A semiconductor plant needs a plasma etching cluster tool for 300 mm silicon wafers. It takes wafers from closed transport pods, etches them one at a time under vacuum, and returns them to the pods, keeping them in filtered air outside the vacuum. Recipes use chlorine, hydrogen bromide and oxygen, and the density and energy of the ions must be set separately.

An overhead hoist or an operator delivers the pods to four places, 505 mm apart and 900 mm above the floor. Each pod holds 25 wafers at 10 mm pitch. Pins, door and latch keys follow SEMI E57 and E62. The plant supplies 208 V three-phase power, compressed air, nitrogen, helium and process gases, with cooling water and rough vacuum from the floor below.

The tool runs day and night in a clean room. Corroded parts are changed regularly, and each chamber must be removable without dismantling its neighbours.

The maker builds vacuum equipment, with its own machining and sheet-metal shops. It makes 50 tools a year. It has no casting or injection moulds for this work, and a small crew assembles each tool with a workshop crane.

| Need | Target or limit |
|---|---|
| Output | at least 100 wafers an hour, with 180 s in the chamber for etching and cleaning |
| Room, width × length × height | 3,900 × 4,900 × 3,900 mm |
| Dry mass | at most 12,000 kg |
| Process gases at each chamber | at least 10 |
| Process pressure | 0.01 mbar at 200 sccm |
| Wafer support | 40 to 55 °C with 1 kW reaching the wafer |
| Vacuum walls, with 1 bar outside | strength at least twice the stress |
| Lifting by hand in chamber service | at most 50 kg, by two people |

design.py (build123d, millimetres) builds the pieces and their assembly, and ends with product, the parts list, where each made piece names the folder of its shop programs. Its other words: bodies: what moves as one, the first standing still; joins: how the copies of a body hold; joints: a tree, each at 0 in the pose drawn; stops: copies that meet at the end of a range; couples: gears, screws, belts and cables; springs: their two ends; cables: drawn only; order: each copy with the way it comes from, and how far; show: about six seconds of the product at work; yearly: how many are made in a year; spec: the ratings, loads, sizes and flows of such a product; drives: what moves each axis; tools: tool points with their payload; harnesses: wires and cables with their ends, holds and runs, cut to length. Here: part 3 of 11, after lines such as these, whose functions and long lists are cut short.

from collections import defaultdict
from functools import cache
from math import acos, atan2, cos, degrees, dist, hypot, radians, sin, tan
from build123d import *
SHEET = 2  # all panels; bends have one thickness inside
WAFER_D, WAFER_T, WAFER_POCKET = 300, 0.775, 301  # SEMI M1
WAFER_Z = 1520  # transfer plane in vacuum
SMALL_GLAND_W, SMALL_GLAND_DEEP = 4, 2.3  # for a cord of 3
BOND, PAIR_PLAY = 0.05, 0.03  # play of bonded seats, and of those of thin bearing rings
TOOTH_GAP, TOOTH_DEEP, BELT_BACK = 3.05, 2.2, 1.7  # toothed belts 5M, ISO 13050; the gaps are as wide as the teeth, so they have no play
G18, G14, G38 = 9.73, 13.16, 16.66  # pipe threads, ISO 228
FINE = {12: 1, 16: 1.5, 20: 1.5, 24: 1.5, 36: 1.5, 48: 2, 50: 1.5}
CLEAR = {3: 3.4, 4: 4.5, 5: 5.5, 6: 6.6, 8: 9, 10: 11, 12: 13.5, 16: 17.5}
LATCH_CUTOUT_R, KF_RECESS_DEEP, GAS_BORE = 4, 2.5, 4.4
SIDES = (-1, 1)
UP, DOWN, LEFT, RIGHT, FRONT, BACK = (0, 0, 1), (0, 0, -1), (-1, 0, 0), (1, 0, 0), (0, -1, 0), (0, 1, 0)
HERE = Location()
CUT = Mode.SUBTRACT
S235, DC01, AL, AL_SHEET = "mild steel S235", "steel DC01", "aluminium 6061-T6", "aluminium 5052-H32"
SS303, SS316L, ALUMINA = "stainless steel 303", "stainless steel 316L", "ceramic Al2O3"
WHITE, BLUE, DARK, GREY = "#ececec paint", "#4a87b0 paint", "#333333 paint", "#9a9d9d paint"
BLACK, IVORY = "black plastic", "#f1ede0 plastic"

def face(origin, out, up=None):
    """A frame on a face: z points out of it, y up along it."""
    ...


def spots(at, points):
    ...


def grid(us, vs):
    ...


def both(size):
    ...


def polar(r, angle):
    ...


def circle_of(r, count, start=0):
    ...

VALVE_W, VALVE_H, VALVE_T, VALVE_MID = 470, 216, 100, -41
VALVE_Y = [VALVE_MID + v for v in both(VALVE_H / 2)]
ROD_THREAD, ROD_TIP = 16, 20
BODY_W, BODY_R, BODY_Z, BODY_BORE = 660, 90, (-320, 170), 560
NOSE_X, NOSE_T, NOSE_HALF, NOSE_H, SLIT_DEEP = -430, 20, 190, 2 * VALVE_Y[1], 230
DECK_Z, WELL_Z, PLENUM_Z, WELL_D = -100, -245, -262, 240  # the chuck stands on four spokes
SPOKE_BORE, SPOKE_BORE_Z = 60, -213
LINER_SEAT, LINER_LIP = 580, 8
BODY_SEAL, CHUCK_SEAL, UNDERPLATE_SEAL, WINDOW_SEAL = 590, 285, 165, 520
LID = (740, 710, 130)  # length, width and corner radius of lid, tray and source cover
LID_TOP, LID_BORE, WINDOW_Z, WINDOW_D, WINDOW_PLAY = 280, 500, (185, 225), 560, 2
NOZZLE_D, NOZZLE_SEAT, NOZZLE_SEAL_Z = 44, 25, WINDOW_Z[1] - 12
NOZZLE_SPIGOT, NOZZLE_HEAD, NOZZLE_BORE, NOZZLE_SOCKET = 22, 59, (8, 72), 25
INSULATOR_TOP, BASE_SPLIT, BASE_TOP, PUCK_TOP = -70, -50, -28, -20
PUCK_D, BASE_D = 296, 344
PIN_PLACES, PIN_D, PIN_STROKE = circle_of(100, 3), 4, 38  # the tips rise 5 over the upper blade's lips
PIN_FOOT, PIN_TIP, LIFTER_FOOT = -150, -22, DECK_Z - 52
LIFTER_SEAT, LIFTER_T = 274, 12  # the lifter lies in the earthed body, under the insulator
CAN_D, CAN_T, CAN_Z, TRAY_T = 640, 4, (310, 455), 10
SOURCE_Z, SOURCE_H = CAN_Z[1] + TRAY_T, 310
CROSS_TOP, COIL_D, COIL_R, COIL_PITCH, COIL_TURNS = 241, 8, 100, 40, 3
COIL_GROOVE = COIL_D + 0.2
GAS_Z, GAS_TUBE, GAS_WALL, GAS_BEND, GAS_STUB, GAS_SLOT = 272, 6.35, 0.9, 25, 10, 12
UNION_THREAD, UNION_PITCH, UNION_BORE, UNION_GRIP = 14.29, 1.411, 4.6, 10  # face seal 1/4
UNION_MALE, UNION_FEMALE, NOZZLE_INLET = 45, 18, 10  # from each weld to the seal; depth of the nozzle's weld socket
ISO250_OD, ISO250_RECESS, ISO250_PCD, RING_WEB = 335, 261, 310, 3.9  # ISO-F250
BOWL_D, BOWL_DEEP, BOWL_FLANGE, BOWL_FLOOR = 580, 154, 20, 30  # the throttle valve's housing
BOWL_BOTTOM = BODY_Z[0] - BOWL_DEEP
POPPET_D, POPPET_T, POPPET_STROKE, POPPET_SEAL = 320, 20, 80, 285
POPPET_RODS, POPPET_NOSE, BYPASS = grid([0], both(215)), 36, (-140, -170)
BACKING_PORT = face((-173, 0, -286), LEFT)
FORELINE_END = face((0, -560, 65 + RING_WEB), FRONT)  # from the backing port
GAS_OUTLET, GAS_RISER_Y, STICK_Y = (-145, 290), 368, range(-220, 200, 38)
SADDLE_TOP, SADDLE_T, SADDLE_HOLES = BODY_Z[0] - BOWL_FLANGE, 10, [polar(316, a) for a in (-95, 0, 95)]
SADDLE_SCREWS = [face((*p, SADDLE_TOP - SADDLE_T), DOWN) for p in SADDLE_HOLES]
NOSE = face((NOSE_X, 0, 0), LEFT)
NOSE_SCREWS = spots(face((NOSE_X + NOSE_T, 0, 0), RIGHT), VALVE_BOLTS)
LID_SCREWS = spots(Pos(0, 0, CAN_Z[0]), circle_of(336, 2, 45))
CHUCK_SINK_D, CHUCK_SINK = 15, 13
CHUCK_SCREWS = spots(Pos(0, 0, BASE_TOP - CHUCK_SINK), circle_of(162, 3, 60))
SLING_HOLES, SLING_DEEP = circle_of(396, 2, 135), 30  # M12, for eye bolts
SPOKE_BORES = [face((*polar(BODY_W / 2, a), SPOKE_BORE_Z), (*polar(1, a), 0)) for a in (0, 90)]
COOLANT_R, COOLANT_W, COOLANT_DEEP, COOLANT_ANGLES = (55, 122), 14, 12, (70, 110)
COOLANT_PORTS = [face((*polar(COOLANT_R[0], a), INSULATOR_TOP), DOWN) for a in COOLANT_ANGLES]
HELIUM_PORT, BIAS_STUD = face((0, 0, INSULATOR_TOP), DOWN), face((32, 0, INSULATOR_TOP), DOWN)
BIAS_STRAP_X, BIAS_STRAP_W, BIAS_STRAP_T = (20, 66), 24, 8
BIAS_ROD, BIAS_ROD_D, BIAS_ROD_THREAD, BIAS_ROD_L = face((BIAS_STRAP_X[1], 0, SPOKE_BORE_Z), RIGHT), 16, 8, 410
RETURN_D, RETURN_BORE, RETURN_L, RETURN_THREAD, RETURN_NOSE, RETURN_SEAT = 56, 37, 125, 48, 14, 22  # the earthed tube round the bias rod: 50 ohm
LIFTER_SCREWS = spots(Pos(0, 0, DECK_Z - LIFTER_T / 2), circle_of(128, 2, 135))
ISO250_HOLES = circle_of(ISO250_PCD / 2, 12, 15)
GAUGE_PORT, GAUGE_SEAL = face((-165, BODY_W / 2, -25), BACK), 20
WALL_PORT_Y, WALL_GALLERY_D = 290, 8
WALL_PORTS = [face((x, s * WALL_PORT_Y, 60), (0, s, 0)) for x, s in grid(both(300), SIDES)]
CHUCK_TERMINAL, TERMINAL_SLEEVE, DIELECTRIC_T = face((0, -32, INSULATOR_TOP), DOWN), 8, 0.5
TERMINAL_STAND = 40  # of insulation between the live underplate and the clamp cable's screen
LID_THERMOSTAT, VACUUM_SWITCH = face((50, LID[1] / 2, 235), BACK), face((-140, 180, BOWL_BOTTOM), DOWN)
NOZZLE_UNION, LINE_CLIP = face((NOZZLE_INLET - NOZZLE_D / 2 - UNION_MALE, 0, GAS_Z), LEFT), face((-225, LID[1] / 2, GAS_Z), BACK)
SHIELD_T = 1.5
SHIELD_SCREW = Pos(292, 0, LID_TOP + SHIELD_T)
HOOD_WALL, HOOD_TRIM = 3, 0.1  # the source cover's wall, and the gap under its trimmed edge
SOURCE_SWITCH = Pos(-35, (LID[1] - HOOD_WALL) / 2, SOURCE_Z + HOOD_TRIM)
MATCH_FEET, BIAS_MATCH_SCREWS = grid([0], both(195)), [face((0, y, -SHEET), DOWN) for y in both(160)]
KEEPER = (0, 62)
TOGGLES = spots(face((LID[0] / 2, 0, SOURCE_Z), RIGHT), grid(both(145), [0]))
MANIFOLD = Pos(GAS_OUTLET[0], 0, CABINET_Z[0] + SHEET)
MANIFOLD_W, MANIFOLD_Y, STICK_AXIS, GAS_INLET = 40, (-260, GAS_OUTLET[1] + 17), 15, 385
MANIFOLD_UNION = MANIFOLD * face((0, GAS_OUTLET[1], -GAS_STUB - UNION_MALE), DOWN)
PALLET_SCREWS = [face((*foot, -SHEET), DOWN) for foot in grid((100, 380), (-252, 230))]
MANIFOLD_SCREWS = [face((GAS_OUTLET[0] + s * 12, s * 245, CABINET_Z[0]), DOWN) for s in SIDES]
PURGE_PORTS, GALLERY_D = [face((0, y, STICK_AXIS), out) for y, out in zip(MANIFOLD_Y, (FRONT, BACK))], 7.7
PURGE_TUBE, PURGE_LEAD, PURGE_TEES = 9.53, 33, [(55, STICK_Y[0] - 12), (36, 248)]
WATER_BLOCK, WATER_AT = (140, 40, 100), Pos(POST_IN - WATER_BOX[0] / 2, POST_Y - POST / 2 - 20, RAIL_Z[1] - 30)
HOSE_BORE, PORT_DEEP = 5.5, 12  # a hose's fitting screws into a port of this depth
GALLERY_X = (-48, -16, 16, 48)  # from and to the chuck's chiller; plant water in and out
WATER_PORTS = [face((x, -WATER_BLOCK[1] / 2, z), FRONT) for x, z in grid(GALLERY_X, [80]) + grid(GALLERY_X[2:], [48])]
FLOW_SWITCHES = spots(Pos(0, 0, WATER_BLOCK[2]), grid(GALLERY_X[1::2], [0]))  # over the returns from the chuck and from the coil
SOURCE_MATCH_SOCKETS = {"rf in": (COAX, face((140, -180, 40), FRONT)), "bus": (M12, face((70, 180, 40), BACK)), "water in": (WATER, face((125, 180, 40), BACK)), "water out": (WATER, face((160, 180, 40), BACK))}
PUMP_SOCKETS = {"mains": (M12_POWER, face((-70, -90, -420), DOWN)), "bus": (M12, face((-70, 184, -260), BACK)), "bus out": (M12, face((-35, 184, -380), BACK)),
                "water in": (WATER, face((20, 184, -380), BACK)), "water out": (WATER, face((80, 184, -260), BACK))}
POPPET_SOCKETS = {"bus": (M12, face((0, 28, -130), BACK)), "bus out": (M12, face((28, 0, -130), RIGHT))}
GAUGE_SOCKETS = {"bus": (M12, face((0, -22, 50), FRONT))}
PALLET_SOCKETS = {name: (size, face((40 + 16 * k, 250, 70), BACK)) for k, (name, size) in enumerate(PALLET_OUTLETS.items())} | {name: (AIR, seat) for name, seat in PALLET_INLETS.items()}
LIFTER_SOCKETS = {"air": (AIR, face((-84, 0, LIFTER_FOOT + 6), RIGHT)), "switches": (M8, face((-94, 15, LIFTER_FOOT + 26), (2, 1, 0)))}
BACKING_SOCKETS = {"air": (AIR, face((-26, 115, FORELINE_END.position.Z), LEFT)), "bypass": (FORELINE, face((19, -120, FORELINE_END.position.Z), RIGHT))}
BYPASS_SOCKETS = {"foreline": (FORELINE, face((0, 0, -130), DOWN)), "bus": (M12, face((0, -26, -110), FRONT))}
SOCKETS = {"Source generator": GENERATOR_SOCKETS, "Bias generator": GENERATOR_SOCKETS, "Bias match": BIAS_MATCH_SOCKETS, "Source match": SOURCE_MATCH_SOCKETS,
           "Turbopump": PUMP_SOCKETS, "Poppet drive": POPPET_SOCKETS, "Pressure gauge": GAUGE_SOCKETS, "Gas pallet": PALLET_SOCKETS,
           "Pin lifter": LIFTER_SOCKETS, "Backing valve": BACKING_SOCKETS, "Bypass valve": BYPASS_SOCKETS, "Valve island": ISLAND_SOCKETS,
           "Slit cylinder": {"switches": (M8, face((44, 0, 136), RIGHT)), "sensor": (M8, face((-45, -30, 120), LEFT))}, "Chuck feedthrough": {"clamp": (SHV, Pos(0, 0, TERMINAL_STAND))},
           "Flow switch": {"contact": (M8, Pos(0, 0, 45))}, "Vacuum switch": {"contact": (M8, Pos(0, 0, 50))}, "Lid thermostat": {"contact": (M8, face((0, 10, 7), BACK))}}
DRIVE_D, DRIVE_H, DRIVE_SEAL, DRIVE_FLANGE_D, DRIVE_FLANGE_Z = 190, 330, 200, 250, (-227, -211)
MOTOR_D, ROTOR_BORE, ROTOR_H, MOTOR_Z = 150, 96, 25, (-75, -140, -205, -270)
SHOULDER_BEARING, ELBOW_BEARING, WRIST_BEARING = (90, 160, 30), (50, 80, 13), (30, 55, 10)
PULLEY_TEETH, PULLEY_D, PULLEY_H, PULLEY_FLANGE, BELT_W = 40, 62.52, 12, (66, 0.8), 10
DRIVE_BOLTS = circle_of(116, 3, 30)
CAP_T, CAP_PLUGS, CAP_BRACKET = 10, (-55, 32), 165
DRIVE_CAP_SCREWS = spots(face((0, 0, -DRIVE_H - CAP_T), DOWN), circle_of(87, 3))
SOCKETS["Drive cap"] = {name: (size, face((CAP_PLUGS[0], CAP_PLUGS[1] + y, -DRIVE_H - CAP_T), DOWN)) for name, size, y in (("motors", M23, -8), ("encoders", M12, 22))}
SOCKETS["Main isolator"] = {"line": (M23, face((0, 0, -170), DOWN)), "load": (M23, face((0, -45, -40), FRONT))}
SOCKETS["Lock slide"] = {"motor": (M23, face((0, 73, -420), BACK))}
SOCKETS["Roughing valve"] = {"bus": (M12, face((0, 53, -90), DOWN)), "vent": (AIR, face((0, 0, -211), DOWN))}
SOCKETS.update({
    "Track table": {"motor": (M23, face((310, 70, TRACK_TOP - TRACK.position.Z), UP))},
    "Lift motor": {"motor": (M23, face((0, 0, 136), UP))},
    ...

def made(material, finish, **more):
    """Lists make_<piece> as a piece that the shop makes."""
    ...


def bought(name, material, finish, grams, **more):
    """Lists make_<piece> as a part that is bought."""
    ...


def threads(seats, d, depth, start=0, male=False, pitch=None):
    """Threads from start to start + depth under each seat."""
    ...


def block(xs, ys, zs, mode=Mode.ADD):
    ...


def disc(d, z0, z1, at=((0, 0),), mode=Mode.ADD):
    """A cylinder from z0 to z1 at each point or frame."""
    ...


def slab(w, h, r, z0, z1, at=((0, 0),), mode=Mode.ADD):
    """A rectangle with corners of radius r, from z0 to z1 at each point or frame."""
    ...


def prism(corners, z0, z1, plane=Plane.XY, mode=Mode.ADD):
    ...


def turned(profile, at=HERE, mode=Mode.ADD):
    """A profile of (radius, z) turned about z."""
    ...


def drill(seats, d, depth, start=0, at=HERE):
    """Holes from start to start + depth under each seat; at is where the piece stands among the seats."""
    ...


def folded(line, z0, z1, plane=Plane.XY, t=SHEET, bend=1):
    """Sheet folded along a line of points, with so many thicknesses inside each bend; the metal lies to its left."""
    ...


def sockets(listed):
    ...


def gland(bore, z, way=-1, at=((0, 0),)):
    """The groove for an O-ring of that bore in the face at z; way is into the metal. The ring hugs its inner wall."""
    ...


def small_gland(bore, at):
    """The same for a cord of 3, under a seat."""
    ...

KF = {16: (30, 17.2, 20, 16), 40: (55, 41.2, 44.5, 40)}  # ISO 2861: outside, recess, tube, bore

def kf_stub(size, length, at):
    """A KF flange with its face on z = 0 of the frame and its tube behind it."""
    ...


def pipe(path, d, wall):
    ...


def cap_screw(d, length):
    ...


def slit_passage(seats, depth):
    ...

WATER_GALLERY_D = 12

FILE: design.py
@made("stainless steel 304L", "stainless")
def make_water_manifold():
    """Four galleries rise from their G3/8 inlets to G1/4 hose ports."""
    inlets = [face((x, 0, 0), DOWN) for x in GALLERY_X]
    with BuildPart() as p:
        slab(*WATER_BLOCK[:2], 0, 0, WATER_BLOCK[2])
        drill(inlets, WATER_GALLERY_D, WATER_BLOCK[2] - WATER_GALLERY_D)
        drill(inlets, G38, 16)
        drill(WATER_PORTS, HOSE_BORE, WATER_BLOCK[1] / 2)
        drill(WATER_PORTS + FLOW_SWITCHES, G14, PORT_DEEP)
    return p.part


@bought("paddle flow switch G1/4 with thermostat, one contact 24 V 1 A that opens under 2 l/min or over 65 C", "stainless steel", "stainless", 110, threads=threads([HERE], G14, 9, male=True))
def make_flow_switch():
    with BuildPart() as p:
        disc(G14, -9, 0)
        slab(6, 1, 0, -24, -9)
        prism(circle_of(11, 6), 0, 10)
        disc(18, 10, 45)
        sockets(SOCKETS["Flow switch"])
    return p.part


@bought("vacuum switch, nose M16 x 1.5 with its O-ring, one contact 24 V 1 A that opens over 100 mbar", SS316L, "stainless", 160, threads=threads([HERE], 16, 20, male=True, pitch=FINE[16]))
def make_vacuum_switch():
    with BuildPart() as p:
        disc(16, -20, 0)
        prism(circle_of(15.6, 6), 0, 10)
        disc(26, 10, 50)
        disc(6, -20, 5, mode=CUT)
        sockets(SOCKETS["Vacuum switch"])
    return p.part


@bought("bimetal thermostat on a stud M5 with swivel socket, one contact 24 V 1 A that opens over 90 C", "brass", "nickel", 25, threads=threads([HERE], 5, 8, male=True))
def make_lid_thermostat():
    with BuildPart() as p:
        disc(5, -8, 0)
        slab(20, 20, 5, 0, 14)
        sockets(SOCKETS["Lid thermostat"])
    return p.part


# ---- Process module: gas

WELD_SOCKET = (6.4, 6)  # for 1/4 inch tube


@made(SS316L, "stainless")
def make_gas_manifold():
    """The gallery is drilled from both ends, where nitrogen enters and sweeps it, so that it has no dead leg; the sticks enter from the side."""
    inlets = [face((MANIFOLD_W / 2, y, STICK_AXIS), RIGHT) for y in STICK_Y]
    with BuildPart() as p:
        block(both(MANIFOLD_W / 2), MANIFOLD_Y, (0, 2 * STICK_AXIS))
        disc(GAS_TUBE, -GAS_STUB, 0, [(0, GAS_OUTLET[1])])
        drill(PURGE_PORTS[:1], GALLERY_D, MANIFOLD_Y[1] - MANIFOLD_Y[0])
        disc(GAS_BORE, -GAS_STUB, STICK_AXIS, [(0, GAS_OUTLET[1])], CUT)
        drill(inlets, GAS_BORE, MANIFOLD_W / 2)
        drill(inlets, *WELD_SOCKET)
        drill(MANIFOLD_SCREWS, 5, 12, SHEET, MANIFOLD)
    return p.part


@bought("pallet of twelve surface mount gas sticks 1.125, each with hand valve, filter, transducer, two air valves and mass flow controller 1 slm 24 V; with two purge lines, helium pressure controller, exhaust switch, and pilot valves with switch inputs and a dump valve; all gas valves shut without current, and the process gases without the permit input", "stainless steel 316L", "stainless", 42500,
        threads=threads(PALLET_SCREWS, 6, 22, SHEET))
def make_gas_pallet():
    """The outlets' weld stubs point to -x."""
    outlets = [face((-6, y, STICK_AXIS), LEFT) for y in STICK_Y]
    with BuildPart() as p:
        block((30, 400), (STICK_Y[0] - 20, STICK_Y[-1] + 20), (0, 3))
        slab(370, 28.5, 0, 3, 25, grid([215], STICK_Y))
        disc(GAS_TUBE, -36, 0, outlets)
        slab(105, 28.5, 0, 25, 151, grid([138], STICK_Y))
        for x, height in ((55, 78), (220, 78), (260, 95), (300, 85), (340, 70)):
            disc(27, 25, 25 + height, grid([x], STICK_Y))
        disc(14.29, 25, 55, grid([GAS_INLET], STICK_Y))  # face seal 1/4 male
        disc(4.4, STICK_AXIS, 55, grid([GAS_INLET], STICK_Y), CUT)
        drill(outlets, 4.6, GAS_INLET + 11)
        for s, end, tee in zip(SIDES, MANIFOLD_Y, PURGE_TEES):
            with BuildLine(Plane.XY.offset(STICK_AXIS)) as purge:
                FilletPolyline((-MANIFOLD_W / 2, end), *grid((-MANIFOLD_W / 2, tee[0]), [end + s * PURGE_LEAD]), tee, radius=GAS_BEND)
            pipe(purge.wire(), PURGE_TUBE, GAS_WALL)
        block((30, 180), (STICK_Y[-1] + 18, 250), (0, 90))  # pilot valves
        slab(28, 28, 3, -28, -SHEET, PALLET_SCREWS)  # feet
        drill(PALLET_SCREWS, 6, 22, SHEET)
        sockets(PALLET_SOCKETS)
    return p.part


GAS_LOOP_X, GAS_JOG = -400, 735  # the source cover lifts off under the jog
GAS_ROUTE = [(NOZZLE_UNION.position.X - UNION_FEMALE, 0, 0), (GAS_LOOP_X, 0, 0), (GAS_LOOP_X, GAS_RISER_Y, 0), (GAS_OUTLET[0], GAS_RISER_Y, 0), (GAS_OUTLET[0], GAS_RISER_Y, GAS_JOG),
             (*GAS_OUTLET, GAS_JOG), (*GAS_OUTLET, MANIFOLD_UNION.position.Z - UNION_FEMALE - WAFER_Z - GAS_Z)]


def gas_run():
    with BuildLine(mode=Mode.PRIVATE) as run:
        FilletPolyline(*GAS_ROUTE, radius=GAS_BEND)
    return run.wire()


@made(SS316L, "stainless")
def make_gas_line():
    """It runs below air pressure. With a union at each end it comes off for a service."""
    with BuildPart() as p:
        pipe(gas_run(), GAS_TUBE, GAS_WALL)
    return p.part


@bought("face seal 1/4 male body with weld stub, electropolished", SS316L, "stainless", 32, threads=threads([HERE], UNION_THREAD, 15, male=True, pitch=UNION_PITCH))
def make_union_body():
    """Its bead lies on z = 0."""
    with BuildPart() as p:
        disc(GAS_TUBE, -UNION_MALE, 0)
        disc(UNION_THREAD, -15, 0)
        prism(circle_of(9.2, 6), -23, -15)
        disc(UNION_BORE, -UNION_MALE, 0, mode=CUT)
    return p.part


@bought("face seal 1/4 weld gland with female nut and nickel gasket, electropolished", SS316L, "stainless", 36, threads=threads([HERE], UNION_THREAD, UNION_GRIP, pitch=UNION_PITCH))
def make_union_gland():
    """Its gasket lies on z = 0."""
    with BuildPart() as p:
        prism(circle_of(11, 6), -UNION_GRIP, 20.6 - UNION_GRIP)
        disc(GAS_TUBE, 0, UNION_FEMALE)
        disc(UNION_THREAD, -UNION_GRIP, 0, mode=CUT)
        disc(UNION_BORE, 0, UNION_FEMALE, mode=CUT)
    return p.part


@bought("tube clip for 1/4 inch, with stud M5", "PA6 V0", "light grey plastic", 5, threads=threads([HERE], 5, 8, male=True))
def make_line_clip():
    axis = GAS_RISER_Y - LINE_CLIP.position.Y
    with BuildPart() as p:
        disc(5, -8, 0)
        slab(12, 14, 2, 0, axis + 6)
        slab(20 + GAS_TUBE, GAS_TUBE, GAS_TUBE / 2, -6, 6, [face((0, 10, axis), RIGHT)], CUT)
    return p.part


# ---- Process module: chamber

PUMP_PASSAGE_R, PUMP_PASSAGE_CORNER, SPOKE_W, SPOKE_BORE_END = (192, BODY_BORE / 2 - 4), 25, 90, 110  # four spokes carry the chuck
GAUGE_BORE, WALL_PORT_SEAT = (13, 115), (32, 32, 10)


@made(AL, "aluminium")
def make_chamber_body():
    with BuildPart() as p:
        slab(BODY_W, BODY_W, BODY_R, *BODY_Z)
        block((NOSE_X, -BODY_W / 2), both(NOSE_HALF), both(NOSE_H / 2))
        block((NOSE_X, NOSE_X + NOSE_T), both(VALVE_W / 2), VALVE_Y)  # this flange closes the slit valve
        disc(BODY_BORE, DECK_Z, BODY_Z[1], mode=CUT)
        disc(LINER_SEAT, BODY_Z[1] - LINER_LIP, BODY_Z[1], mode=CUT)
        disc(WELL_D, WELL_Z, DECK_Z, mode=CUT)
        disc(BODY_BORE, BODY_Z[0], PLENUM_Z, mode=CUT)
        with BuildSketch(Plane.XY.offset(PLENUM_Z)) as passages:
            Circle(PUMP_PASSAGE_R[1])
            Circle(PUMP_PASSAGE_R[0], mode=CUT)
            Rectangle(BODY_W, SPOKE_W, mode=CUT)
            Rectangle(SPOKE_W, BODY_W, mode=CUT)
            fillet(passages.vertices(), PUMP_PASSAGE_CORNER)
        extrude(amount=DECK_Z - PLENUM_Z, mode=CUT)
        for seat, bore in zip(SPOKE_BORES, (RETURN_BORE, SPOKE_BORE)):  # one for the bias rod, one for hoses and cables
            drill([seat], bore, BODY_W / 2 - SPOKE_BORE_END)
        drill(SPOKE_BORES[:1], RETURN_THREAD, RETURN_SEAT)
        disc(LIFTER_SEAT, DECK_Z - LIFTER_T, DECK_Z, mode=CUT)  # this seat and the return tube's are left bare
        drill(LIFTER_SCREWS, 5, 14, LIFTER_T / 2)
        slit_passage([NOSE], SLIT_DEEP)
        gland(BODY_SEAL, BODY_Z[1])
        gland(CHUCK_SEAL, DECK_Z)
        drill(NOSE_SCREWS, CLEAR[8], NOSE_T)
        drill(LID_SCREWS, 10, 26, CAN_Z[0] - BODY_Z[1])
        drill(CHUCK_SCREWS, 6, 18, CHUCK_SCREWS[0].position.Z - DECK_Z)
        disc(12, BODY_Z[1] - SLING_DEEP, BODY_Z[1], SLING_HOLES, CUT)
        drill(SADDLE_SCREWS, 16, 36, SADDLE_T + BOWL_FLANGE)
        drill([GAUGE_PORT], 16, 20)
        drill([GAUGE_PORT], *GAUGE_BORE)
        small_gland(GAUGE_SEAL, GAUGE_PORT)
        slab(*WALL_PORT_SEAT, 0, BODY_W / 2 - WALL_PORT_Y, WALL_PORTS, CUT)
        drill(WALL_PORTS[::2], WALL_GALLERY_D, 2 * WALL_PORT_Y)  # water cools two walls, and through them liner and lid
        drill(WALL_PORTS, G18, PORT_DEEP)
    return p.part


LINER_T, LINER_BORE, LINER_LIFT, LINER_GAP, LINER_PLAY = 5, 378, 10, 2, 0.3
LINER_SLOT, LINER_SLOTS = (64, 12, 6), PolarLocations(231, 36).locations
GAUGE_ANGLE = degrees(acos(2 * GAUGE_PORT.position.X / BODY_BORE))
GAUGE_MOUTH = face((*polar(BODY_BORE / 2, GAUGE_ANGLE), GAUGE_PORT.position.Z), (*polar(1, GAUGE_ANGLE), 0))


@made(AL, IVORY)
def make_liner():
    """Sprayed with yttria; its slotted floor keeps the plasma from the pump."""
    bore, wall, lip = LINER_BORE / 2, BODY_BORE / 2 - LINER_GAP, LINER_SEAT / 2 - LINER_PLAY
    top, floor = BODY_Z[1], DECK_Z + LINER_LIFT
    with BuildPart() as p:
        turned([(bore, floor), (wall, floor), (wall, top - LINER_LIP), (lip, top - LINER_LIP), (lip, top), (wall - LINER_T, top), (wall - LINER_T, floor + LINER_T), (bore, floor + LINER_T)])
        slit_passage([NOSE], SLIT_DEEP)
        slab(*LINER_SLOT, floor, floor + LINER_T, LINER_SLOTS, CUT)
        drill([GAUGE_MOUTH], GAUGE_BORE[0], 2 * LINER_T)  # the gauge reads the pressure over the wafer
    return p.part


INSULATOR_D, INSULATOR_BORE = 372, 150


@made(ALUMINA, IVORY)
def make_chuck_insulator():
    with BuildPart() as p:
        disc(INSULATOR_D, DECK_Z, INSULATOR_TOP)
        disc(INSULATOR_BORE, DECK_Z, INSULATOR_TOP, mode=CUT)
        disc(PIN_D + 3, DECK_Z, INSULATOR_TOP, PIN_PLACES, CUT)
        drill(CHUCK_SCREWS, CLEAR[8], BASE_TOP - DECK_Z)
    return p.part


@bought("insulated socket screw M6 x 75, A4-80, with alumina sleeve and collar", "stainless steel", "stainless", 22, threads=threads([HERE], 6, 24, 48, male=True))
def make_chuck_screw():
    with BuildPart() as p:  # holds the live chuck against the air under it
        add(Pos(0, 0, 3) * cap_screw(6, 75))
        turned([(3, -45), (4.3, -45), (4.3, 0), (7, 0), (7, 3), (3, 3)])
    return p.part


@made(AL, "aluminium")
def make_chuck_underplate():
    with BuildPart() as p:
        disc(BASE_D, INSULATOR_TOP, BASE_SPLIT)
        gland(UNDERPLATE_SEAL, INSULATOR_TOP, 1)  # the pins pass outside it, in the vacuum
        disc(CLEAR[4], INSULATOR_TOP, BASE_SPLIT, PIN_PLACES, CUT)
        drill(COOLANT_PORTS + [HELIUM_PORT], HOSE_BORE, BASE_SPLIT - INSULATOR_TOP)
        drill(COOLANT_PORTS + [HELIUM_PORT], G18, PORT_DEEP)
        drill(CHUCK_SCREWS, CLEAR[8], BASE_TOP - INSULATOR_TOP)
        drill([BIAS_STUD], 5, 15)
        drill([CHUCK_TERMINAL], TERMINAL_SLEEVE + 0.5, BASE_SPLIT - INSULATOR_TOP)
        drill([CHUCK_TERMINAL], 12, 16)
    return p.part


COOLANT_TURN = 40


@made(AL, "aluminium")
def make_chuck_base():
    (inner, outer), (inlet, outlet), turn = COOLANT_R, COOLANT_ANGLES, COOLANT_TURN
    with BuildPart() as p:
        disc(BASE_D, BASE_SPLIT, BASE_TOP)
        with BuildSketch(Plane.XY.offset(BASE_SPLIT)):  # the coolant runs round the rim, and back round the middle
            SlotArc(CenterArc((0, 0), outer, inlet, 360 + turn - inlet, mode=Mode.PRIVATE), COOLANT_W)
            SlotArc(CenterArc((0, 0), inner, outlet, 360 + turn - outlet, mode=Mode.PRIVATE), COOLANT_W)
            with Locations(*[Rot(0, 0, a) * Pos((inner + outer) / 2, 0) for a in (turn, inlet)]):
                SlotCenterToCenter(outer - inner, COOLANT_W - 1)
        extrude(amount=COOLANT_DEEP, mode=CUT)
        disc(CLEAR[4], BASE_SPLIT, BASE_TOP, PIN_PLACES + [(0, 0)], CUT)
        drill([CHUCK_TERMINAL], TERMINAL_SLEEVE + 0.5, BASE_TOP - INSULATOR_TOP)
        drill(CHUCK_SCREWS, CLEAR[8], BASE_TOP - BASE_SPLIT)
        drill(CHUCK_SCREWS, CHUCK_SINK_D, CHUCK_SINK, -CHUCK_SINK)
    return p.part


HELIUM_HOLE, HELIUM_RINGS, HELIUM_GROOVE_W, HELIUM_GROOVE_DEEP = 1.5, (135, 70), 2, 0.2
TERMINAL_D, TERMINAL_DEEP = 3, PUCK_TOP - DIELECTRIC_T - INSULATOR_TOP


@made(ALUMINA, IVORY)
def make_chuck_puck():
    """The electrode is metallised onto it and buried under sprayed alumina; the feedthrough's pin bears on it from below."""
    with BuildPart() as p:  # wafer chuck 300
        disc(PUCK_D, BASE_TOP, PUCK_TOP)
        drill([CHUCK_TERMINAL], TERMINAL_D, TERMINAL_DEEP)
        disc(PIN_D + 0.5, BASE_TOP, PUCK_TOP, PIN_PLACES, CUT)
        disc(HELIUM_HOLE, BASE_TOP, PUCK_TOP, mode=CUT)
        with BuildSketch(Plane.XY.offset(PUCK_TOP)):  # these grooves spread the helium that cools the wafer
            for r in HELIUM_RINGS:
                Circle(r + HELIUM_GROOVE_W / 2)
                Circle(r - HELIUM_GROOVE_W / 2, mode=CUT)
            with PolarLocations(0, 3, 30):
                Rectangle(2 * HELIUM_RINGS[0], HELIUM_GROOVE_W)
        extrude(amount=-HELIUM_GROOVE_DEEP, mode=CUT)
    return p.part


@bought("insulated high-voltage feedthrough 5 kV with RF filter: PEEK body and nose M12 with its O-ring, choke and 100 kilohm between SHV jack and sprung contact pin", "PEEK", "#b0a088 plastic", 35, threads=threads([HERE], 12, 12, male=True))
def make_chuck_feedthrough():
    """Only its plastic touches the live plate: the jack stands at the far end of the filter."""
    with BuildPart() as p:
        prism(circle_of(11, 6), 0, 8)
        disc(16, 8, TERMINAL_STAND)
        disc(12, -12, 0)
        disc(TERMINAL_SLEEVE, INSULATOR_TOP - BASE_TOP, 0)
        disc(TERMINAL_D - 1, -TERMINAL_DEEP, 0)
        sockets(SOCKETS["Chuck feedthrough"])
    return p.part


def bias_strap_path():
    x, z = BIAS_STRAP_X[1] - BIAS_STRAP_T / 2, INSULATOR_TOP - BIAS_STRAP_T / 2
    with BuildLine(mode=Mode.PRIVATE) as path:
        FilletPolyline((BIAS_STRAP_X[0], 0, z), (x, 0, z), (x, 0, SPOKE_BORE_Z - BIAS_STRAP_W / 2), radius=2 * BIAS_STRAP_T)
    return path.wire()


@made("copper", "silver")
def make_bias_strap():
    """It hangs from the underplate, down to the bias rod."""
    path = bias_strap_path()
    with BuildPart() as p:
        with BuildSketch(Plane(path @ 0, UP, path % 0)):
            Rectangle(BIAS_STRAP_T, BIAS_STRAP_W)
        sweep(path=path)
        drill([BIAS_STUD], CLEAR[5], BIAS_STRAP_T, -BIAS_STRAP_T)
        drill([BIAS_ROD], BIAS_ROD_THREAD, BIAS_STRAP_T)
    return p.part


BIAS_ROD_TIP, BIAS_ROD_RELIEF, BIAS_ROD_LEAD, TOMMY_HOLE = 10, 2, 3, 5


@made("brass C360", "silver", threads=threads([HERE], BIAS_ROD_THREAD, BIAS_ROD_TIP - BIAS_ROD_RELIEF, BIAS_ROD_RELIEF, True))
def make_bias_rod():
    """The inner conductor of a rigid coaxial line; the match's sprung socket slides over its end."""
    r, thread, root = BIAS_ROD_D / 2, BIAS_ROD_THREAD / 2, BIAS_ROD_THREAD / 2 - 1
    with BuildPart() as p:
        turned([(0, -BIAS_ROD_TIP), (root, -BIAS_ROD_TIP), (thread, 1 - BIAS_ROD_TIP), (thread, -BIAS_ROD_RELIEF), (root, -BIAS_ROD_RELIEF), (root, 0), (r, 0), (r, BIAS_ROD_L - BIAS_ROD_LEAD), (r - 1.5, BIAS_ROD_L), (0, BIAS_ROD_L)])
        drill([face((0, r, BIAS_ROD_L - 60), BACK)], TOMMY_HOLE, BIAS_ROD_D)
    return p.part


RETURN_RELIEF, RETURN_LEAD = 4, 4

@made(AL, "aluminium", threads=threads([HERE], RETURN_THREAD, RETURN_NOSE - RETURN_RELIEF, RETURN_RELIEF, True, FINE[RETURN_THREAD]))
def make_return_tube():
    """The line's outer conductor: the bias current goes back through it from the chamber to the match's case."""
    bore, r, thread, root = RETURN_BORE / 2, RETURN_D / 2, RETURN_THREAD / 2, RETURN_THREAD / 2 - 1.5
    with BuildPart() as p:
        turned([(bore, -RETURN_NOSE), (root, -RETURN_NOSE), (thread, 1.5 - RETURN_NOSE), (thread, -RETURN_RELIEF), (root, -RETURN_RELIEF), (root, 0), (r, 0), (r, RETURN_L - RETURN_LEAD), (r - 2, RETURN_L), (bore, RETURN_L)])
    return p.part


EDGE_RING_D, EDGE_RING_Z, EDGE_RING_STEP = 364, (INSULATOR_TOP + 1, PUCK_TOP + 2), PUCK_TOP - 0.2


@made("quartz glass", "clear")
def make_edge_ring():
    bore, pocket, skirt = PUCK_D / 2 + 0.25, WAFER_POCKET / 2, BASE_D / 2 + 0.5
    rim, (foot, top) = EDGE_RING_D / 2, EDGE_RING_Z
    with BuildPart() as p:  # wafer pocket 301
        turned([(bore, BASE_TOP), (skirt, BASE_TOP), (skirt, foot), (rim, foot), (rim, top), (pocket, top), (pocket, EDGE_RING_STEP), (bore, EDGE_RING_STEP)])
    return p.part


@made(ALUMINA, IVORY)
def make_lift_pin():
    with BuildPart() as p:
        turned([(0, PIN_FOOT), (PIN_D / 2, PIN_FOOT), (PIN_D / 2, PIN_TIP, 1), (0, PIN_TIP)])
    return p.part


PIN_LIFTER = "three-pin wafer lifter, air cylinder 20 x 38 with return spring and two end switches, bellows sealed, with its O-rings"


@bought(PIN_LIFTER, "stainless steel", "stainless", 1900)
def make_pin_lifter():
    """Its flange is screwed to the earthed body, and its bellows seal against the insulator's underside."""
    with BuildPart() as p:
        disc(LIFTER_SEAT - 0.2, DECK_Z - LIFTER_T, DECK_Z)
        disc(160, DECK_Z - LIFTER_T, DECK_Z, mode=CUT)
        disc(22, LIFTER_FOOT, DECK_Z - LIFTER_T, PIN_PLACES)
        disc(34, LIFTER_FOOT, DECK_Z - LIFTER_T, [(-100, 0)])
        disc(8.1, LIFTER_FOOT, DECK_Z, PIN_PLACES + [(-100, 0)], CUT)
        sockets(LIFTER_SOCKETS)
        drill(LIFTER_SCREWS, CLEAR[5], LIFTER_T / 2)
        drill(LIFTER_SCREWS, 10, LIFTER_T / 2, -LIFTER_T / 2)
    return p.part


@bought(PIN_LIFTER, "stainless steel", "stainless", 450)
def make_pin_lifter_yoke():
    low = LIFTER_FOOT - PIN_STROKE
    with BuildPart() as p:
        turned([(90, low - 6), (110, low - 6), (110, low), (90, low)])
        disc(8, low, PIN_FOOT + 10, PIN_PLACES + [(-100, 0)])
        disc(PIN_D + BOND, PIN_FOOT, PIN_FOOT + 10, PIN_PLACES, CUT)
    return p.part


GAS_SLOT_END = -250


@made(AL, "aluminium")
def make_chamber_lid():
    with BuildPart() as p:
        slab(*LID, BODY_Z[1], LID_TOP)
        disc(LID_BORE, BODY_Z[1], WINDOW_Z[0], mode=CUT)
        disc(WINDOW_D + WINDOW_PLAY, WINDOW_Z[0], LID_TOP, mode=CUT)
        gland(WINDOW_SEAL, WINDOW_Z[0])
        block((-LID[0] / 2, GAS_SLOT_END), both(GAS_SLOT / 2), (GAS_Z - GAS_SLOT / 2, LID_TOP), CUT)  # for the gas line
        drill(LID_SCREWS, CLEAR[10], CAN_Z[0] - BODY_Z[1])
        disc(12, LID_TOP - SLING_DEEP, LID_TOP, SLING_HOLES, CUT)
        drill([LINE_CLIP, LID_THERMOSTAT], 5, 12)
        drill([SHIELD_SCREW], 5, 12, SHIELD_T)  # its seat is left bare
    return p.part


GAS_JET_D, GAS_JETS = 2, [(0, 0)] + circle_of(8, 6)


@made(ALUMINA, IVORY)
def make_window():
    with BuildPart() as p:
        disc(WINDOW_D, *WINDOW_Z)
        chamfer(p.edges().filter_by(GeomType.CIRCLE), 1)
        turned([(0, WINDOW_Z[1] - NOZZLE_SOCKET), (NOZZLE_SEAT / 2, WINDOW_Z[1] - NOZZLE_SOCKET), (NOZZLE_SEAT / 2, WINDOW_Z[1] - 3), (NOZZLE_SEAT / 2 + 1, WINDOW_Z[1]), (0, WINDOW_Z[1])], mode=CUT)
        disc(GAS_JET_D, *WINDOW_Z, GAS_JETS, CUT)
    return p.part


@made(SS316L, "stainless")
def make_gas_nozzle():
    """It plugs into the window, so that only ceramic faces the plasma."""
    spigot, root, foot = NOZZLE_SEAT / 2 - 0.1, NOZZLE_SEAT / 2 - SMALL_GLAND_DEEP, WINDOW_Z[1] - NOZZLE_SPIGOT
    low, high = (NOZZLE_SEAL_Z + z for z in both(SMALL_GLAND_W / 2))
    top = WINDOW_Z[1] + NOZZLE_HEAD
    with BuildPart() as p:
        turned([(0, foot), (spigot - 1, foot), (spigot, foot + 2), (spigot, low), (root, low), (root, high), (spigot, high), (spigot, WINDOW_Z[1]),
                (NOZZLE_D / 2, WINDOW_Z[1]), (NOZZLE_D / 2, top - 1), (NOZZLE_D / 2 - 1, top), (0, top)])
        disc(NOZZLE_BORE[0], foot, foot + NOZZLE_BORE[1], mode=CUT)
        inlet = [face((-NOZZLE_D / 2, 0, GAS_Z), LEFT)]
        drill(inlet, GAS_TUBE + BOND, NOZZLE_INLET)
        drill(inlet, GAS_BORE, NOZZLE_D / 2)
    return p.part


@cache
def small_o_ring(bore):
    with BuildPart() as p:
        Torus((bore + 3) / 2, 1.5)
    return p.part


SHIELD_D, SHIELD_BORE, SHIELD_SLOT, SHIELD_SLOT_R, SHIELD_SLOTS = WINDOW_D - 20, 64, (200, 6), 155, 16
STRAP_W, STRAP_END = 30, 7


@made("copper", "copper")
def make_faraday_shield():
    """Its strap is screwed to the lid, which earths it."""
    riser = WINDOW_D / 2 - SHIELD_T
    with BuildPart() as p:
        with BuildSketch():
            Circle(SHIELD_D / 2)
            Circle(SHIELD_BORE / 2, mode=CUT)
            with PolarLocations(SHIELD_SLOT_R, SHIELD_SLOTS, 180 / SHIELD_SLOTS):
                SlotOverall(*SHIELD_SLOT, mode=CUT)
        extrude(amount=SHIELD_T)
        folded([(SHIELD_D / 2 - 10, 0), (riser, 0), (riser, LID_TOP - WINDOW_Z[1]), (SHIELD_SCREW.position.X + STRAP_END, LID_TOP - WINDOW_Z[1])], *both(STRAP_W / 2), Plane.XZ, SHIELD_T)
        drill([SHIELD_SCREW], CLEAR[5], SHIELD_T, at=Pos(0, 0, WINDOW_Z[1]))
    return p.part


def coil_arcs():
    """Half turns of growing radius about two centres on the y axis: (centre, radius, start angle)."""
    return [((0, -COIL_PITCH / 2 * (k % 2)), COIL_R + k * COIL_PITCH / 2, 180 * (k % 2) - 90) for k in range(2 * COIL_TURNS)]


CROSS_HUB, CROSS_BORE, CROSS_BAR, CROSS_FILLET = 100, 44.2, (540, 40), 8


@made("PEI", "#b88a3c plastic")
def make_coil_cross():
    with BuildPart() as p:
        with BuildSketch(Plane.XY.offset(WINDOW_Z[1] + SHIELD_T)) as arms:
            Circle(CROSS_HUB / 2)
            for angle in both(45):
                Rectangle(*CROSS_BAR, rotation=angle)
            fillet(arms.vertices(), CROSS_FILLET)
            Circle(CROSS_BORE / 2, mode=CUT)
        extrude(amount=CROSS_TOP - WINDOW_Z[1] - SHIELD_T)
        with BuildSketch(Plane.XY.offset(CROSS_TOP)):
            for centre, r, start in coil_arcs():
                SlotArc(CenterArc(centre, r, start + 10, 160, mode=Mode.PRIVATE), COIL_GROOVE)
        extrude(amount=-COIL_D / 2, mode=CUT)
    return p.part


COIL_BEND, COIL_STRAIGHT, COIL_WALL = 20, 20, 1
COIL_ENDS = [(s * (COIL_STRAIGHT + COIL_BEND), -COIL_R - turns * COIL_PITCH) for s, turns in zip(SIDES, (0, COIL_TURNS))]


def coil_run():
    """Three flat turns; both ends rise into the match."""
    with BuildLine(mode=Mode.PRIVATE) as run:
        for centre, r, start in coil_arcs():
            CenterArc(centre, r, start, 180)
        for s, (x, y) in zip(SIDES, COIL_ENDS):
            Line((0, y), (s * COIL_STRAIGHT, y))
            TangentArc((s * COIL_STRAIGHT, y, 0), (x, y, COIL_BEND), tangent=(s, 0, 0))
            Line((x, y, COIL_BEND), (x, y, SOURCE_Z + 20 - CROSS_TOP))
    return run.wire()


@made("copper", "silver")
def make_coil():
    with BuildPart() as p:
        pipe(coil_run(), COIL_D, COIL_WALL)
    return p.part


CAN_RING_R, AIR_NOTCH, AIR_NOTCH_R, AIR_NOTCHES = (CAN_D / 2 - 20, 350), (70, 12, 6), 339, 56


@made(AL, "#6c6c6c paint")
def make_can_ring():
    """Its notches reach in under the can, and let out the air that has cooled the window."""
    inner, outer = CAN_RING_R
    with BuildPart() as p:
        turned([(inner, LID_TOP), (outer, LID_TOP), (outer, CAN_Z[0]), (inner, CAN_Z[0])])
        slab(*AIR_NOTCH, LID_TOP, CAN_Z[0], PolarLocations(AIR_NOTCH_R, AIR_NOTCHES, 180 / AIR_NOTCHES).locations, CUT)
        drill(LID_SCREWS, CLEAR[10], CAN_Z[0] - LID_TOP)
    return p.part


@made(AL_SHEET, "aluminium")
def make_coil_can():
    with BuildPart() as p:
        disc(CAN_D, *CAN_Z)
        disc(CAN_D - 2 * CAN_T, *CAN_Z, mode=CUT)
    return p.part


COIL_END_HOLE, TRAY_VENT_D, TRAY_VENTS, TRAY_KEY_HOLE = 40, 10, grid(range(-75, 76, 15), range(-75, 76, 15)), 20
SWITCH_EAR, SLING_PASSAGE, FAN_OUTLET = 30, 24, (170, 170, 10)


@made(AL_SHEET, WHITE)
def make_source_tray():
    with BuildPart() as p:
        slab(*LID, -TRAY_T, 0)
        disc(SWITCH_EAR, -TRAY_T, 0, [tuple(SOURCE_SWITCH.position)[:2]])  # for the cover's switch
        disc(12, -TRAY_T, 0, [tuple(SOURCE_SWITCH.position)[:2]], CUT)
        disc(COIL_END_HOLE, -TRAY_T, 0, COIL_ENDS, CUT)
        disc(TRAY_VENT_D, -TRAY_T, 0, [v for v in TRAY_VENTS if min(dist(v, end) for end in COIL_ENDS) > COIL_END_HOLE / 2 + TRAY_VENT_D], CUT)  # the match's fan blows through them onto the window's middle; they pass no field
        disc(SLING_PASSAGE, -TRAY_T, 0, SLING_HOLES, CUT)  # the hoist's two rods screw into the lid, and lift the source whole
        disc(5, -TRAY_T, 0, MATCH_FEET, CUT)
        disc(TRAY_KEY_HOLE, -TRAY_T, 0, [tuple(s.position)[:2] for s in LID_SCREWS], CUT)  # for the key
    return p.part


@bought("automatic RF matching network 3 kW, 24 V, with a fan that blows 150 m3/h at 80 Pa down through its floor, and a two-pole coil clamp in an earthed housing, which passes current and water", "aluminium with vacuum capacitors", "aluminium", 17000)
def make_source_match():
    with BuildPart() as p:
        slab(420, 420, 5, 0, 3)
        slab(420, 360, 5, 3, 220)
        block(both(70), (-250, -180), (0, 120))  # the clamp's housing shuts the tray's hole
        disc(CLEAR[5], 0, 3, MATCH_FEET, CUT)
        block(both(12), (-208, -180), (3, 120), CUT)
        slab(*FAN_OUTLET, 0, 20, mode=CUT)
        turned([(35, 20), (80, 20), (80, 220), (35, 220)], mode=CUT)  # the fan's air way, from the top
        slab(170, 6, 0, 170, 220, [Rot(0, 0, a) for a in both(45)])
        disc(COIL_D, 0, 20, COIL_ENDS, CUT)
        sockets(SOURCE_MATCH_SOCKETS)
    return p.part


HOOD_NOTCH, HOOD_NOTCH_X = (200, 120, 6), 85


def source_hood(inset):
    """The source cover's outer body, or the room in it."""
    length, width, r = LID
    top, knee, run = SOURCE_H - inset, 195, 85
    with BuildPart(mode=Mode.PRIVATE) as hood:
        with BuildSketch():
            RectangleRounded(length - 2 * inset, width - 2 * inset, r - inset)
        extrude(amount=top, taper=1)
        for s in SIDES:
            split(bisect_by=Plane((s * length / 2, 0, knee), z_dir=(s * (SOURCE_H - knee), 0, run)).offset(-inset), keep=Keep.BOTTOM)
        fillet([e for e in hood.edges() if e.bounding_box().min.Z > 1], 12 - inset)
        with BuildSketch(Plane.XY.offset(top)):
            RectangleRounded(480 - 1.7 * inset, 400 - 1.7 * inset, 40 - inset)
        extrude(amount=18, taper=10)
        fillet(hood.edges().group_by(Axis.Z)[-1], 10 - inset)
        fillet(hood.faces().filter_by(Plane.XY).sort_by(Axis.Z)[1].inner_wires()[0].edges(), 10 + inset)
    return hood.part


SOURCE_VENT_D, SOURCE_VENTS = 8, grid(range(-105, 100, 30), (50, 100)) + grid(range(-90, 100, 30), [75])


@made("ABS V0", "#ececec plastic")
def make_source_cover():
    with BuildPart() as p:
        add(source_hood(0))
        add(source_hood(HOOD_WALL), mode=CUT)
        split(bisect_by=Plane.XY.offset(HOOD_TRIM))
        drill(spots(face((LID[0] / 2, 0, 0), RIGHT), SOURCE_VENTS), SOURCE_VENT_D, 10)
        drill([seat * Pos(*KEEPER) for seat in TOGGLES], 8, 10, at=Pos(0, 0, SOURCE_Z))
        slab(*HOOD_NOTCH, *both(LID[1]), [face((HOOD_NOTCH_X, 0, 0), BACK)], CUT)  # cables and hoses come in from the post webs
    return p.part


@bought("toggle latch 85 mm with keeper, edge clip", "stainless steel", "#404040 paint", 70)
def make_toggle_latch():
    with BuildPart() as p:
        slab(26, 44, 4, 0, 5, [(0, 0)])
        block(both(13), (-TRAY_T - 3, -TRAY_T), (-14, 0))
        slab(20, 60, 5, 5, 16, [(0, 5)])
        slab(8, 40, 3, 5, 10, [(0, 45)])
        disc(26, -0.85, 14, [KEEPER])
        disc(8, -8, 0, [KEEPER])
    return p.part


@bought("capacitance gauge 0.1 mbar, heated, 24 V, on a swivel elbow M16", "stainless steel", "#d0d0d0 paint", 1100, threads=threads([HERE], 16, 14, male=True))
def make_pressure_gauge():
    with BuildPart() as p:
        disc(16, -14, 0)
        disc(34, 0, 6)
        disc(26, 0, 50)
        disc(82, -22, 175, [face((0, 0, 50), BACK)])
        disc(8, -14, 40, mode=CUT)
        sockets(GAUGE_SOCKETS)
    return p.part


@bought("centring ring ISO250 with FKM O-ring", "aluminium", "aluminium", 190)
def make_centring_ring():
    lip = ISO250_RECESS / 2 - 0.15
    with BuildPart() as p:
        turned([(lip - 4, -RING_WEB - 2), (lip, -RING_WEB - 2), (lip, -RING_WEB), (lip + 10, -RING_WEB), (lip + 10, 0), (lip, 0), (lip, 2), (lip - 4, 2)])
    return p.part


BOWL_WALL, BOWL_SPIGOT, BOWL_CORNER = 15, 4, 10
THROAT_D, THROAT_CHAMFER, ISO250_RECESS_DEEP = 250, 8, 4.5


@made(AL, "aluminium", threads=threads(spots(Pos(0, 0, BOWL_FLOOR), POPPET_RODS + [BYPASS]), POPPET_NOSE, BOWL_FLOOR, pitch=FINE[POPPET_NOSE]))
def make_valve_bowl():
    """The chamber's floor and the poppet's seat: the pump hangs on the wafer's axis, so that the gas leaves evenly all round."""
    bore, pilot, neck, recess = BOWL_D / 2 - BOWL_WALL, BODY_BORE / 2 - 0.1, BOWL_DEEP - BOWL_FLANGE, ISO250_RECESS / 2
    throat, top = THROAT_D / 2, BOWL_DEEP + BOWL_SPIGOT
    with BuildPart() as p:  # ISO-F250 flange underneath
        turned([(throat, ISO250_RECESS_DEEP), (recess, ISO250_RECESS_DEEP), (recess, 0), (BOWL_D / 2, 0), (BOWL_D / 2, neck), (BODY_W / 2, neck), (BODY_W / 2, BOWL_DEEP), (pilot, BOWL_DEEP), (pilot, top - 1),
                (pilot - 1, top), (bore, top), (bore, BOWL_FLOOR + BOWL_CORNER), (bore - BOWL_CORNER, BOWL_FLOOR), (throat + THROAT_CHAMFER, BOWL_FLOOR), (throat, BOWL_FLOOR - THROAT_CHAMFER)])
        gland(BODY_SEAL, BOWL_DEEP)
        disc(10, 0, 23, ISO250_HOLES, CUT)
        disc(POPPET_NOSE, 0, BOWL_FLOOR, POPPET_RODS + [BYPASS], CUT)
        drill([VACUUM_SWITCH], 16, BOWL_FLOOR, at=Pos(0, 0, BOWL_BOTTOM))
        disc(CLEAR[16], neck, BOWL_DEEP, SADDLE_HOLES, CUT)
    return p.part


POPPET_EAR_W, POPPET_EAR_FILLET = 50, 30


@made(AL, "aluminium", threads=threads(spots(Pos(0, 0, POPPET_T), POPPET_RODS), ROD_THREAD, POPPET_T, pitch=FINE[ROD_THREAD]))
def make_poppet():
    """Its lift sets the chamber's pressure; on its seat it shuts the pump off."""
    with BuildPart() as p:
        with BuildSketch() as outline:
            Circle(POPPET_D / 2)
            SlotCenterPoint((0, 0), POPPET_RODS[1], POPPET_EAR_W)
            fillet([v for v in outline.vertices().group_by(SortBy.DISTANCE)[0] if abs(v.Y) > 1], POPPET_EAR_FILLET)
        extrude(amount=POPPET_T)
        gland(POPPET_SEAL, 0, 1)
        disc(ROD_THREAD, 0, POPPET_T, POPPET_RODS, CUT)
    return p.part


POPPET_DRIVE = "bellows-sealed stepper actuator, stroke 80, self-locking lead screw, 1200 N, 24 V, CAN, nose M36 x 1.5 with its O-ring"


@bought(POPPET_DRIVE, "stainless steel", "stainless", 2100, threads=threads([Pos(0, 0, 26)], POPPET_NOSE, 26, male=True, pitch=FINE[POPPET_NOSE]))
def make_poppet_drive():
    with BuildPart() as p:
        disc(POPPET_NOSE, 0, 26)
        disc(50, -105, 0)
        slab(56, 56, 6, -190, -105)
        disc(20.1, -100.05, 26, mode=CUT)
        sockets(POPPET_SOCKETS)
    return p.part


@bought(POPPET_DRIVE, "stainless steel", "stainless", 350, threads=threads([Pos(0, 0, BOWL_FLOOR + ROD_TIP)], ROD_THREAD, ROD_TIP, male=True, pitch=FINE[ROD_THREAD]))
def make_poppet_rod():
    with BuildPart() as p:
        disc(20, -100, BOWL_FLOOR)
        disc(ROD_THREAD, BOWL_FLOOR, BOWL_FLOOR + ROD_TIP)
    return p.part


@bought("maglev turbopump for corrosive gas, ISO-F250, 1900 l/s, backing KF40, with its drive 208 V 1000 W", "stainless steel and aluminium", "stainless", 38600)
def make_turbopump():
    with BuildPart() as p:
        turned([(0, -420), (145, -420), (145, -210), (133.5, -210), (133.5, -16), (ISO250_OD / 2, -16), (ISO250_OD / 2, 0), (ISO250_RECESS / 2, 0), (ISO250_RECESS / 2, -4.5), (129.5, -4.5), (129.5, -205), (52, -205), (52, -12), (0, -12)])
        block(both(109), (134, 184), (-416, -222))
        kf_stub(40, 40, BACKING_PORT)
        drill([BACKING_PORT], 40, 90)
        disc(36, -286, -205, [(-105, 0)], CUT)
        sockets(PUMP_SOCKETS)
        disc(CLEAR[10], -16, 0, ISO250_HOLES, CUT)
    return p.part


@bought("air angle valve KF40, spring closed, with centring ring, clip-on clamp and foreline hose 500 with a branch DN16", "stainless steel", "stainless", 2400)
def make_backing_valve():
    """The inlet lies on z = 0; the foreline hangs toward -y."""
    outside, _, tube, bore = KF[40]
    corner, drop = FORELINE_END.position.Z, -FORELINE_END.position.Y
    with BuildPart() as p:
        turned([(0, 0), (outside / 2, 0), (outside / 2, -6), (36, -6), (36, 10), (tube / 2, 10), (tube / 2, corner), (0, corner)])
        kf_stub(40, drop, FORELINE_END)
        disc(54, -drop - 150, 36 - drop, [FORELINE_END])
        disc(bore - 4, 0, corner, mode=CUT)
        sockets(BACKING_SOCKETS)
        drill([FORELINE_END], bore, drop + 22)
    return p.part


@bought("soft-start in-line valve DN16, spring closed, with Pirani gauge and atmosphere switch, 24 V, CAN, nose M36 x 1.5 with its O-ring", "stainless steel", "stainless", 1300,
        threads=threads([Pos(0, 0, 26)], POPPET_NOSE, 26, male=True, pitch=FINE[POPPET_NOSE]))
def make_bypass_valve():
    """It roughs a vented chamber past the shut poppet and the turbopump."""
    with BuildPart() as p:
        disc(POPPET_NOSE, 0, 26)
        disc(54, -130, 0)
        disc(KF[16][3], -40, 26, mode=CUT)
        sockets(BYPASS_SOCKETS)
    return p.part


# ---- Robots

@made(AL, "aluminium")
def make_drive_housing():
    r, seat = DRIVE_D / 2, (SHOULDER_BEARING[1] + BOND) / 2
    with BuildPart() as p:
        turned([(MOTOR_D / 2 + BOND / 2, -DRIVE_H), (r, -DRIVE_H), (r, DRIVE_FLANGE_Z[0]), (DRIVE_FLANGE_D / 2, DRIVE_FLANGE_Z[0]), (DRIVE_FLANGE_D / 2, DRIVE_FLANGE_Z[1]), (r, DRIVE_FLANGE_Z[1]), (r, -3), (r - 3, 0),
                (seat, 0), (seat, -SHOULDER_BEARING[2]), (MOTOR_D / 2 + BOND / 2, -SHOULDER_BEARING[2])])
        disc(CLEAR[8], *DRIVE_FLANGE_Z, DRIVE_BOLTS, CUT)
        drill(DRIVE_CAP_SCREWS, 5, 14, CAP_T)
    return p.part


@bought("hermetic connector plate 190 mm with O-ring and strain relief bracket, for four motors and encoders", "aluminium", "aluminium", 950)
def make_drive_cap():
    under, (x, y) = -DRIVE_H - CAP_T, CAP_PLUGS
    with BuildPart() as p:
        disc(DRIVE_D, under, -DRIVE_H)
        slab(40, 40, 3, -DRIVE_H, 12 - DRIVE_H)
        block((x + 18, x + 22), (y - 10, y + 10), (under - CAP_BRACKET - 10, under))
        for d, mode in ((40, Mode.ADD), (18, CUT)):  # its clamp
            disc(d, under - CAP_BRACKET - 10, under - CAP_BRACKET + 10, [CAP_PLUGS], mode)
        sockets(SOCKETS["Drive cap"])
        drill(DRIVE_CAP_SCREWS, CLEAR[5], CAP_T)
    return p.part


MOTOR = "canned frameless torque motor 150 x 25 with encoder, 48 V, 9 N m"


@bought(MOTOR, "steel and copper", "copper", 1500)
def make_motor_stator():
    with BuildPart() as p:
        turned([(59, -19), (MOTOR_D / 2, -19), (MOTOR_D / 2, 19), (59, 19)])
        slab(26, 14, 3, -19, 19, [Rot(0, 0, a) * Pos(MOTOR_D / 2, 0) for a in (90, 180, 270)], CUT)  # for the other motors' leads
    return p.part


@bought(MOTOR, "steel and magnets", "stainless", 620)
def make_motor_rotor():
    with BuildPart() as p:
        turned([(ROTOR_BORE / 2, -ROTOR_H / 2), (58, -ROTOR_H / 2), (58, ROTOR_H / 2), (ROTOR_BORE / 2, ROTOR_H / 2)])
    return p.part


@cache
def bearing_ring(bore, outside, width, inner):
    """From z = 0 down."""
    pitch = (bore + outside) / 4
    back, race = (bore / 2, pitch - 0.02) if inner else (outside / 2, pitch + 0.02)
    with BuildPart() as p:
        turned([(back, -width), (race, -width), (race, -width / 2 - 1.5), (race + 1.5, -width / 2), (race, 1.5 - width / 2), (race, 0), (back, 0)])
    return p.part


def belt_teeth(z, flange_z):
    """Tooth gaps and one flange for a pulley that stands on z. A belt's two pulleys have their flanges on opposite sides."""
    slab(2 * TOOTH_DEEP, TOOTH_GAP, TOOTH_GAP / 2, z, z + PULLEY_H, PolarLocations(PULLEY_D / 2, PULLEY_TEETH, 180 / PULLEY_TEETH).locations, CUT)
    disc(PULLEY_FLANGE[0], flange_z, flange_z + PULLEY_FLANGE[1])
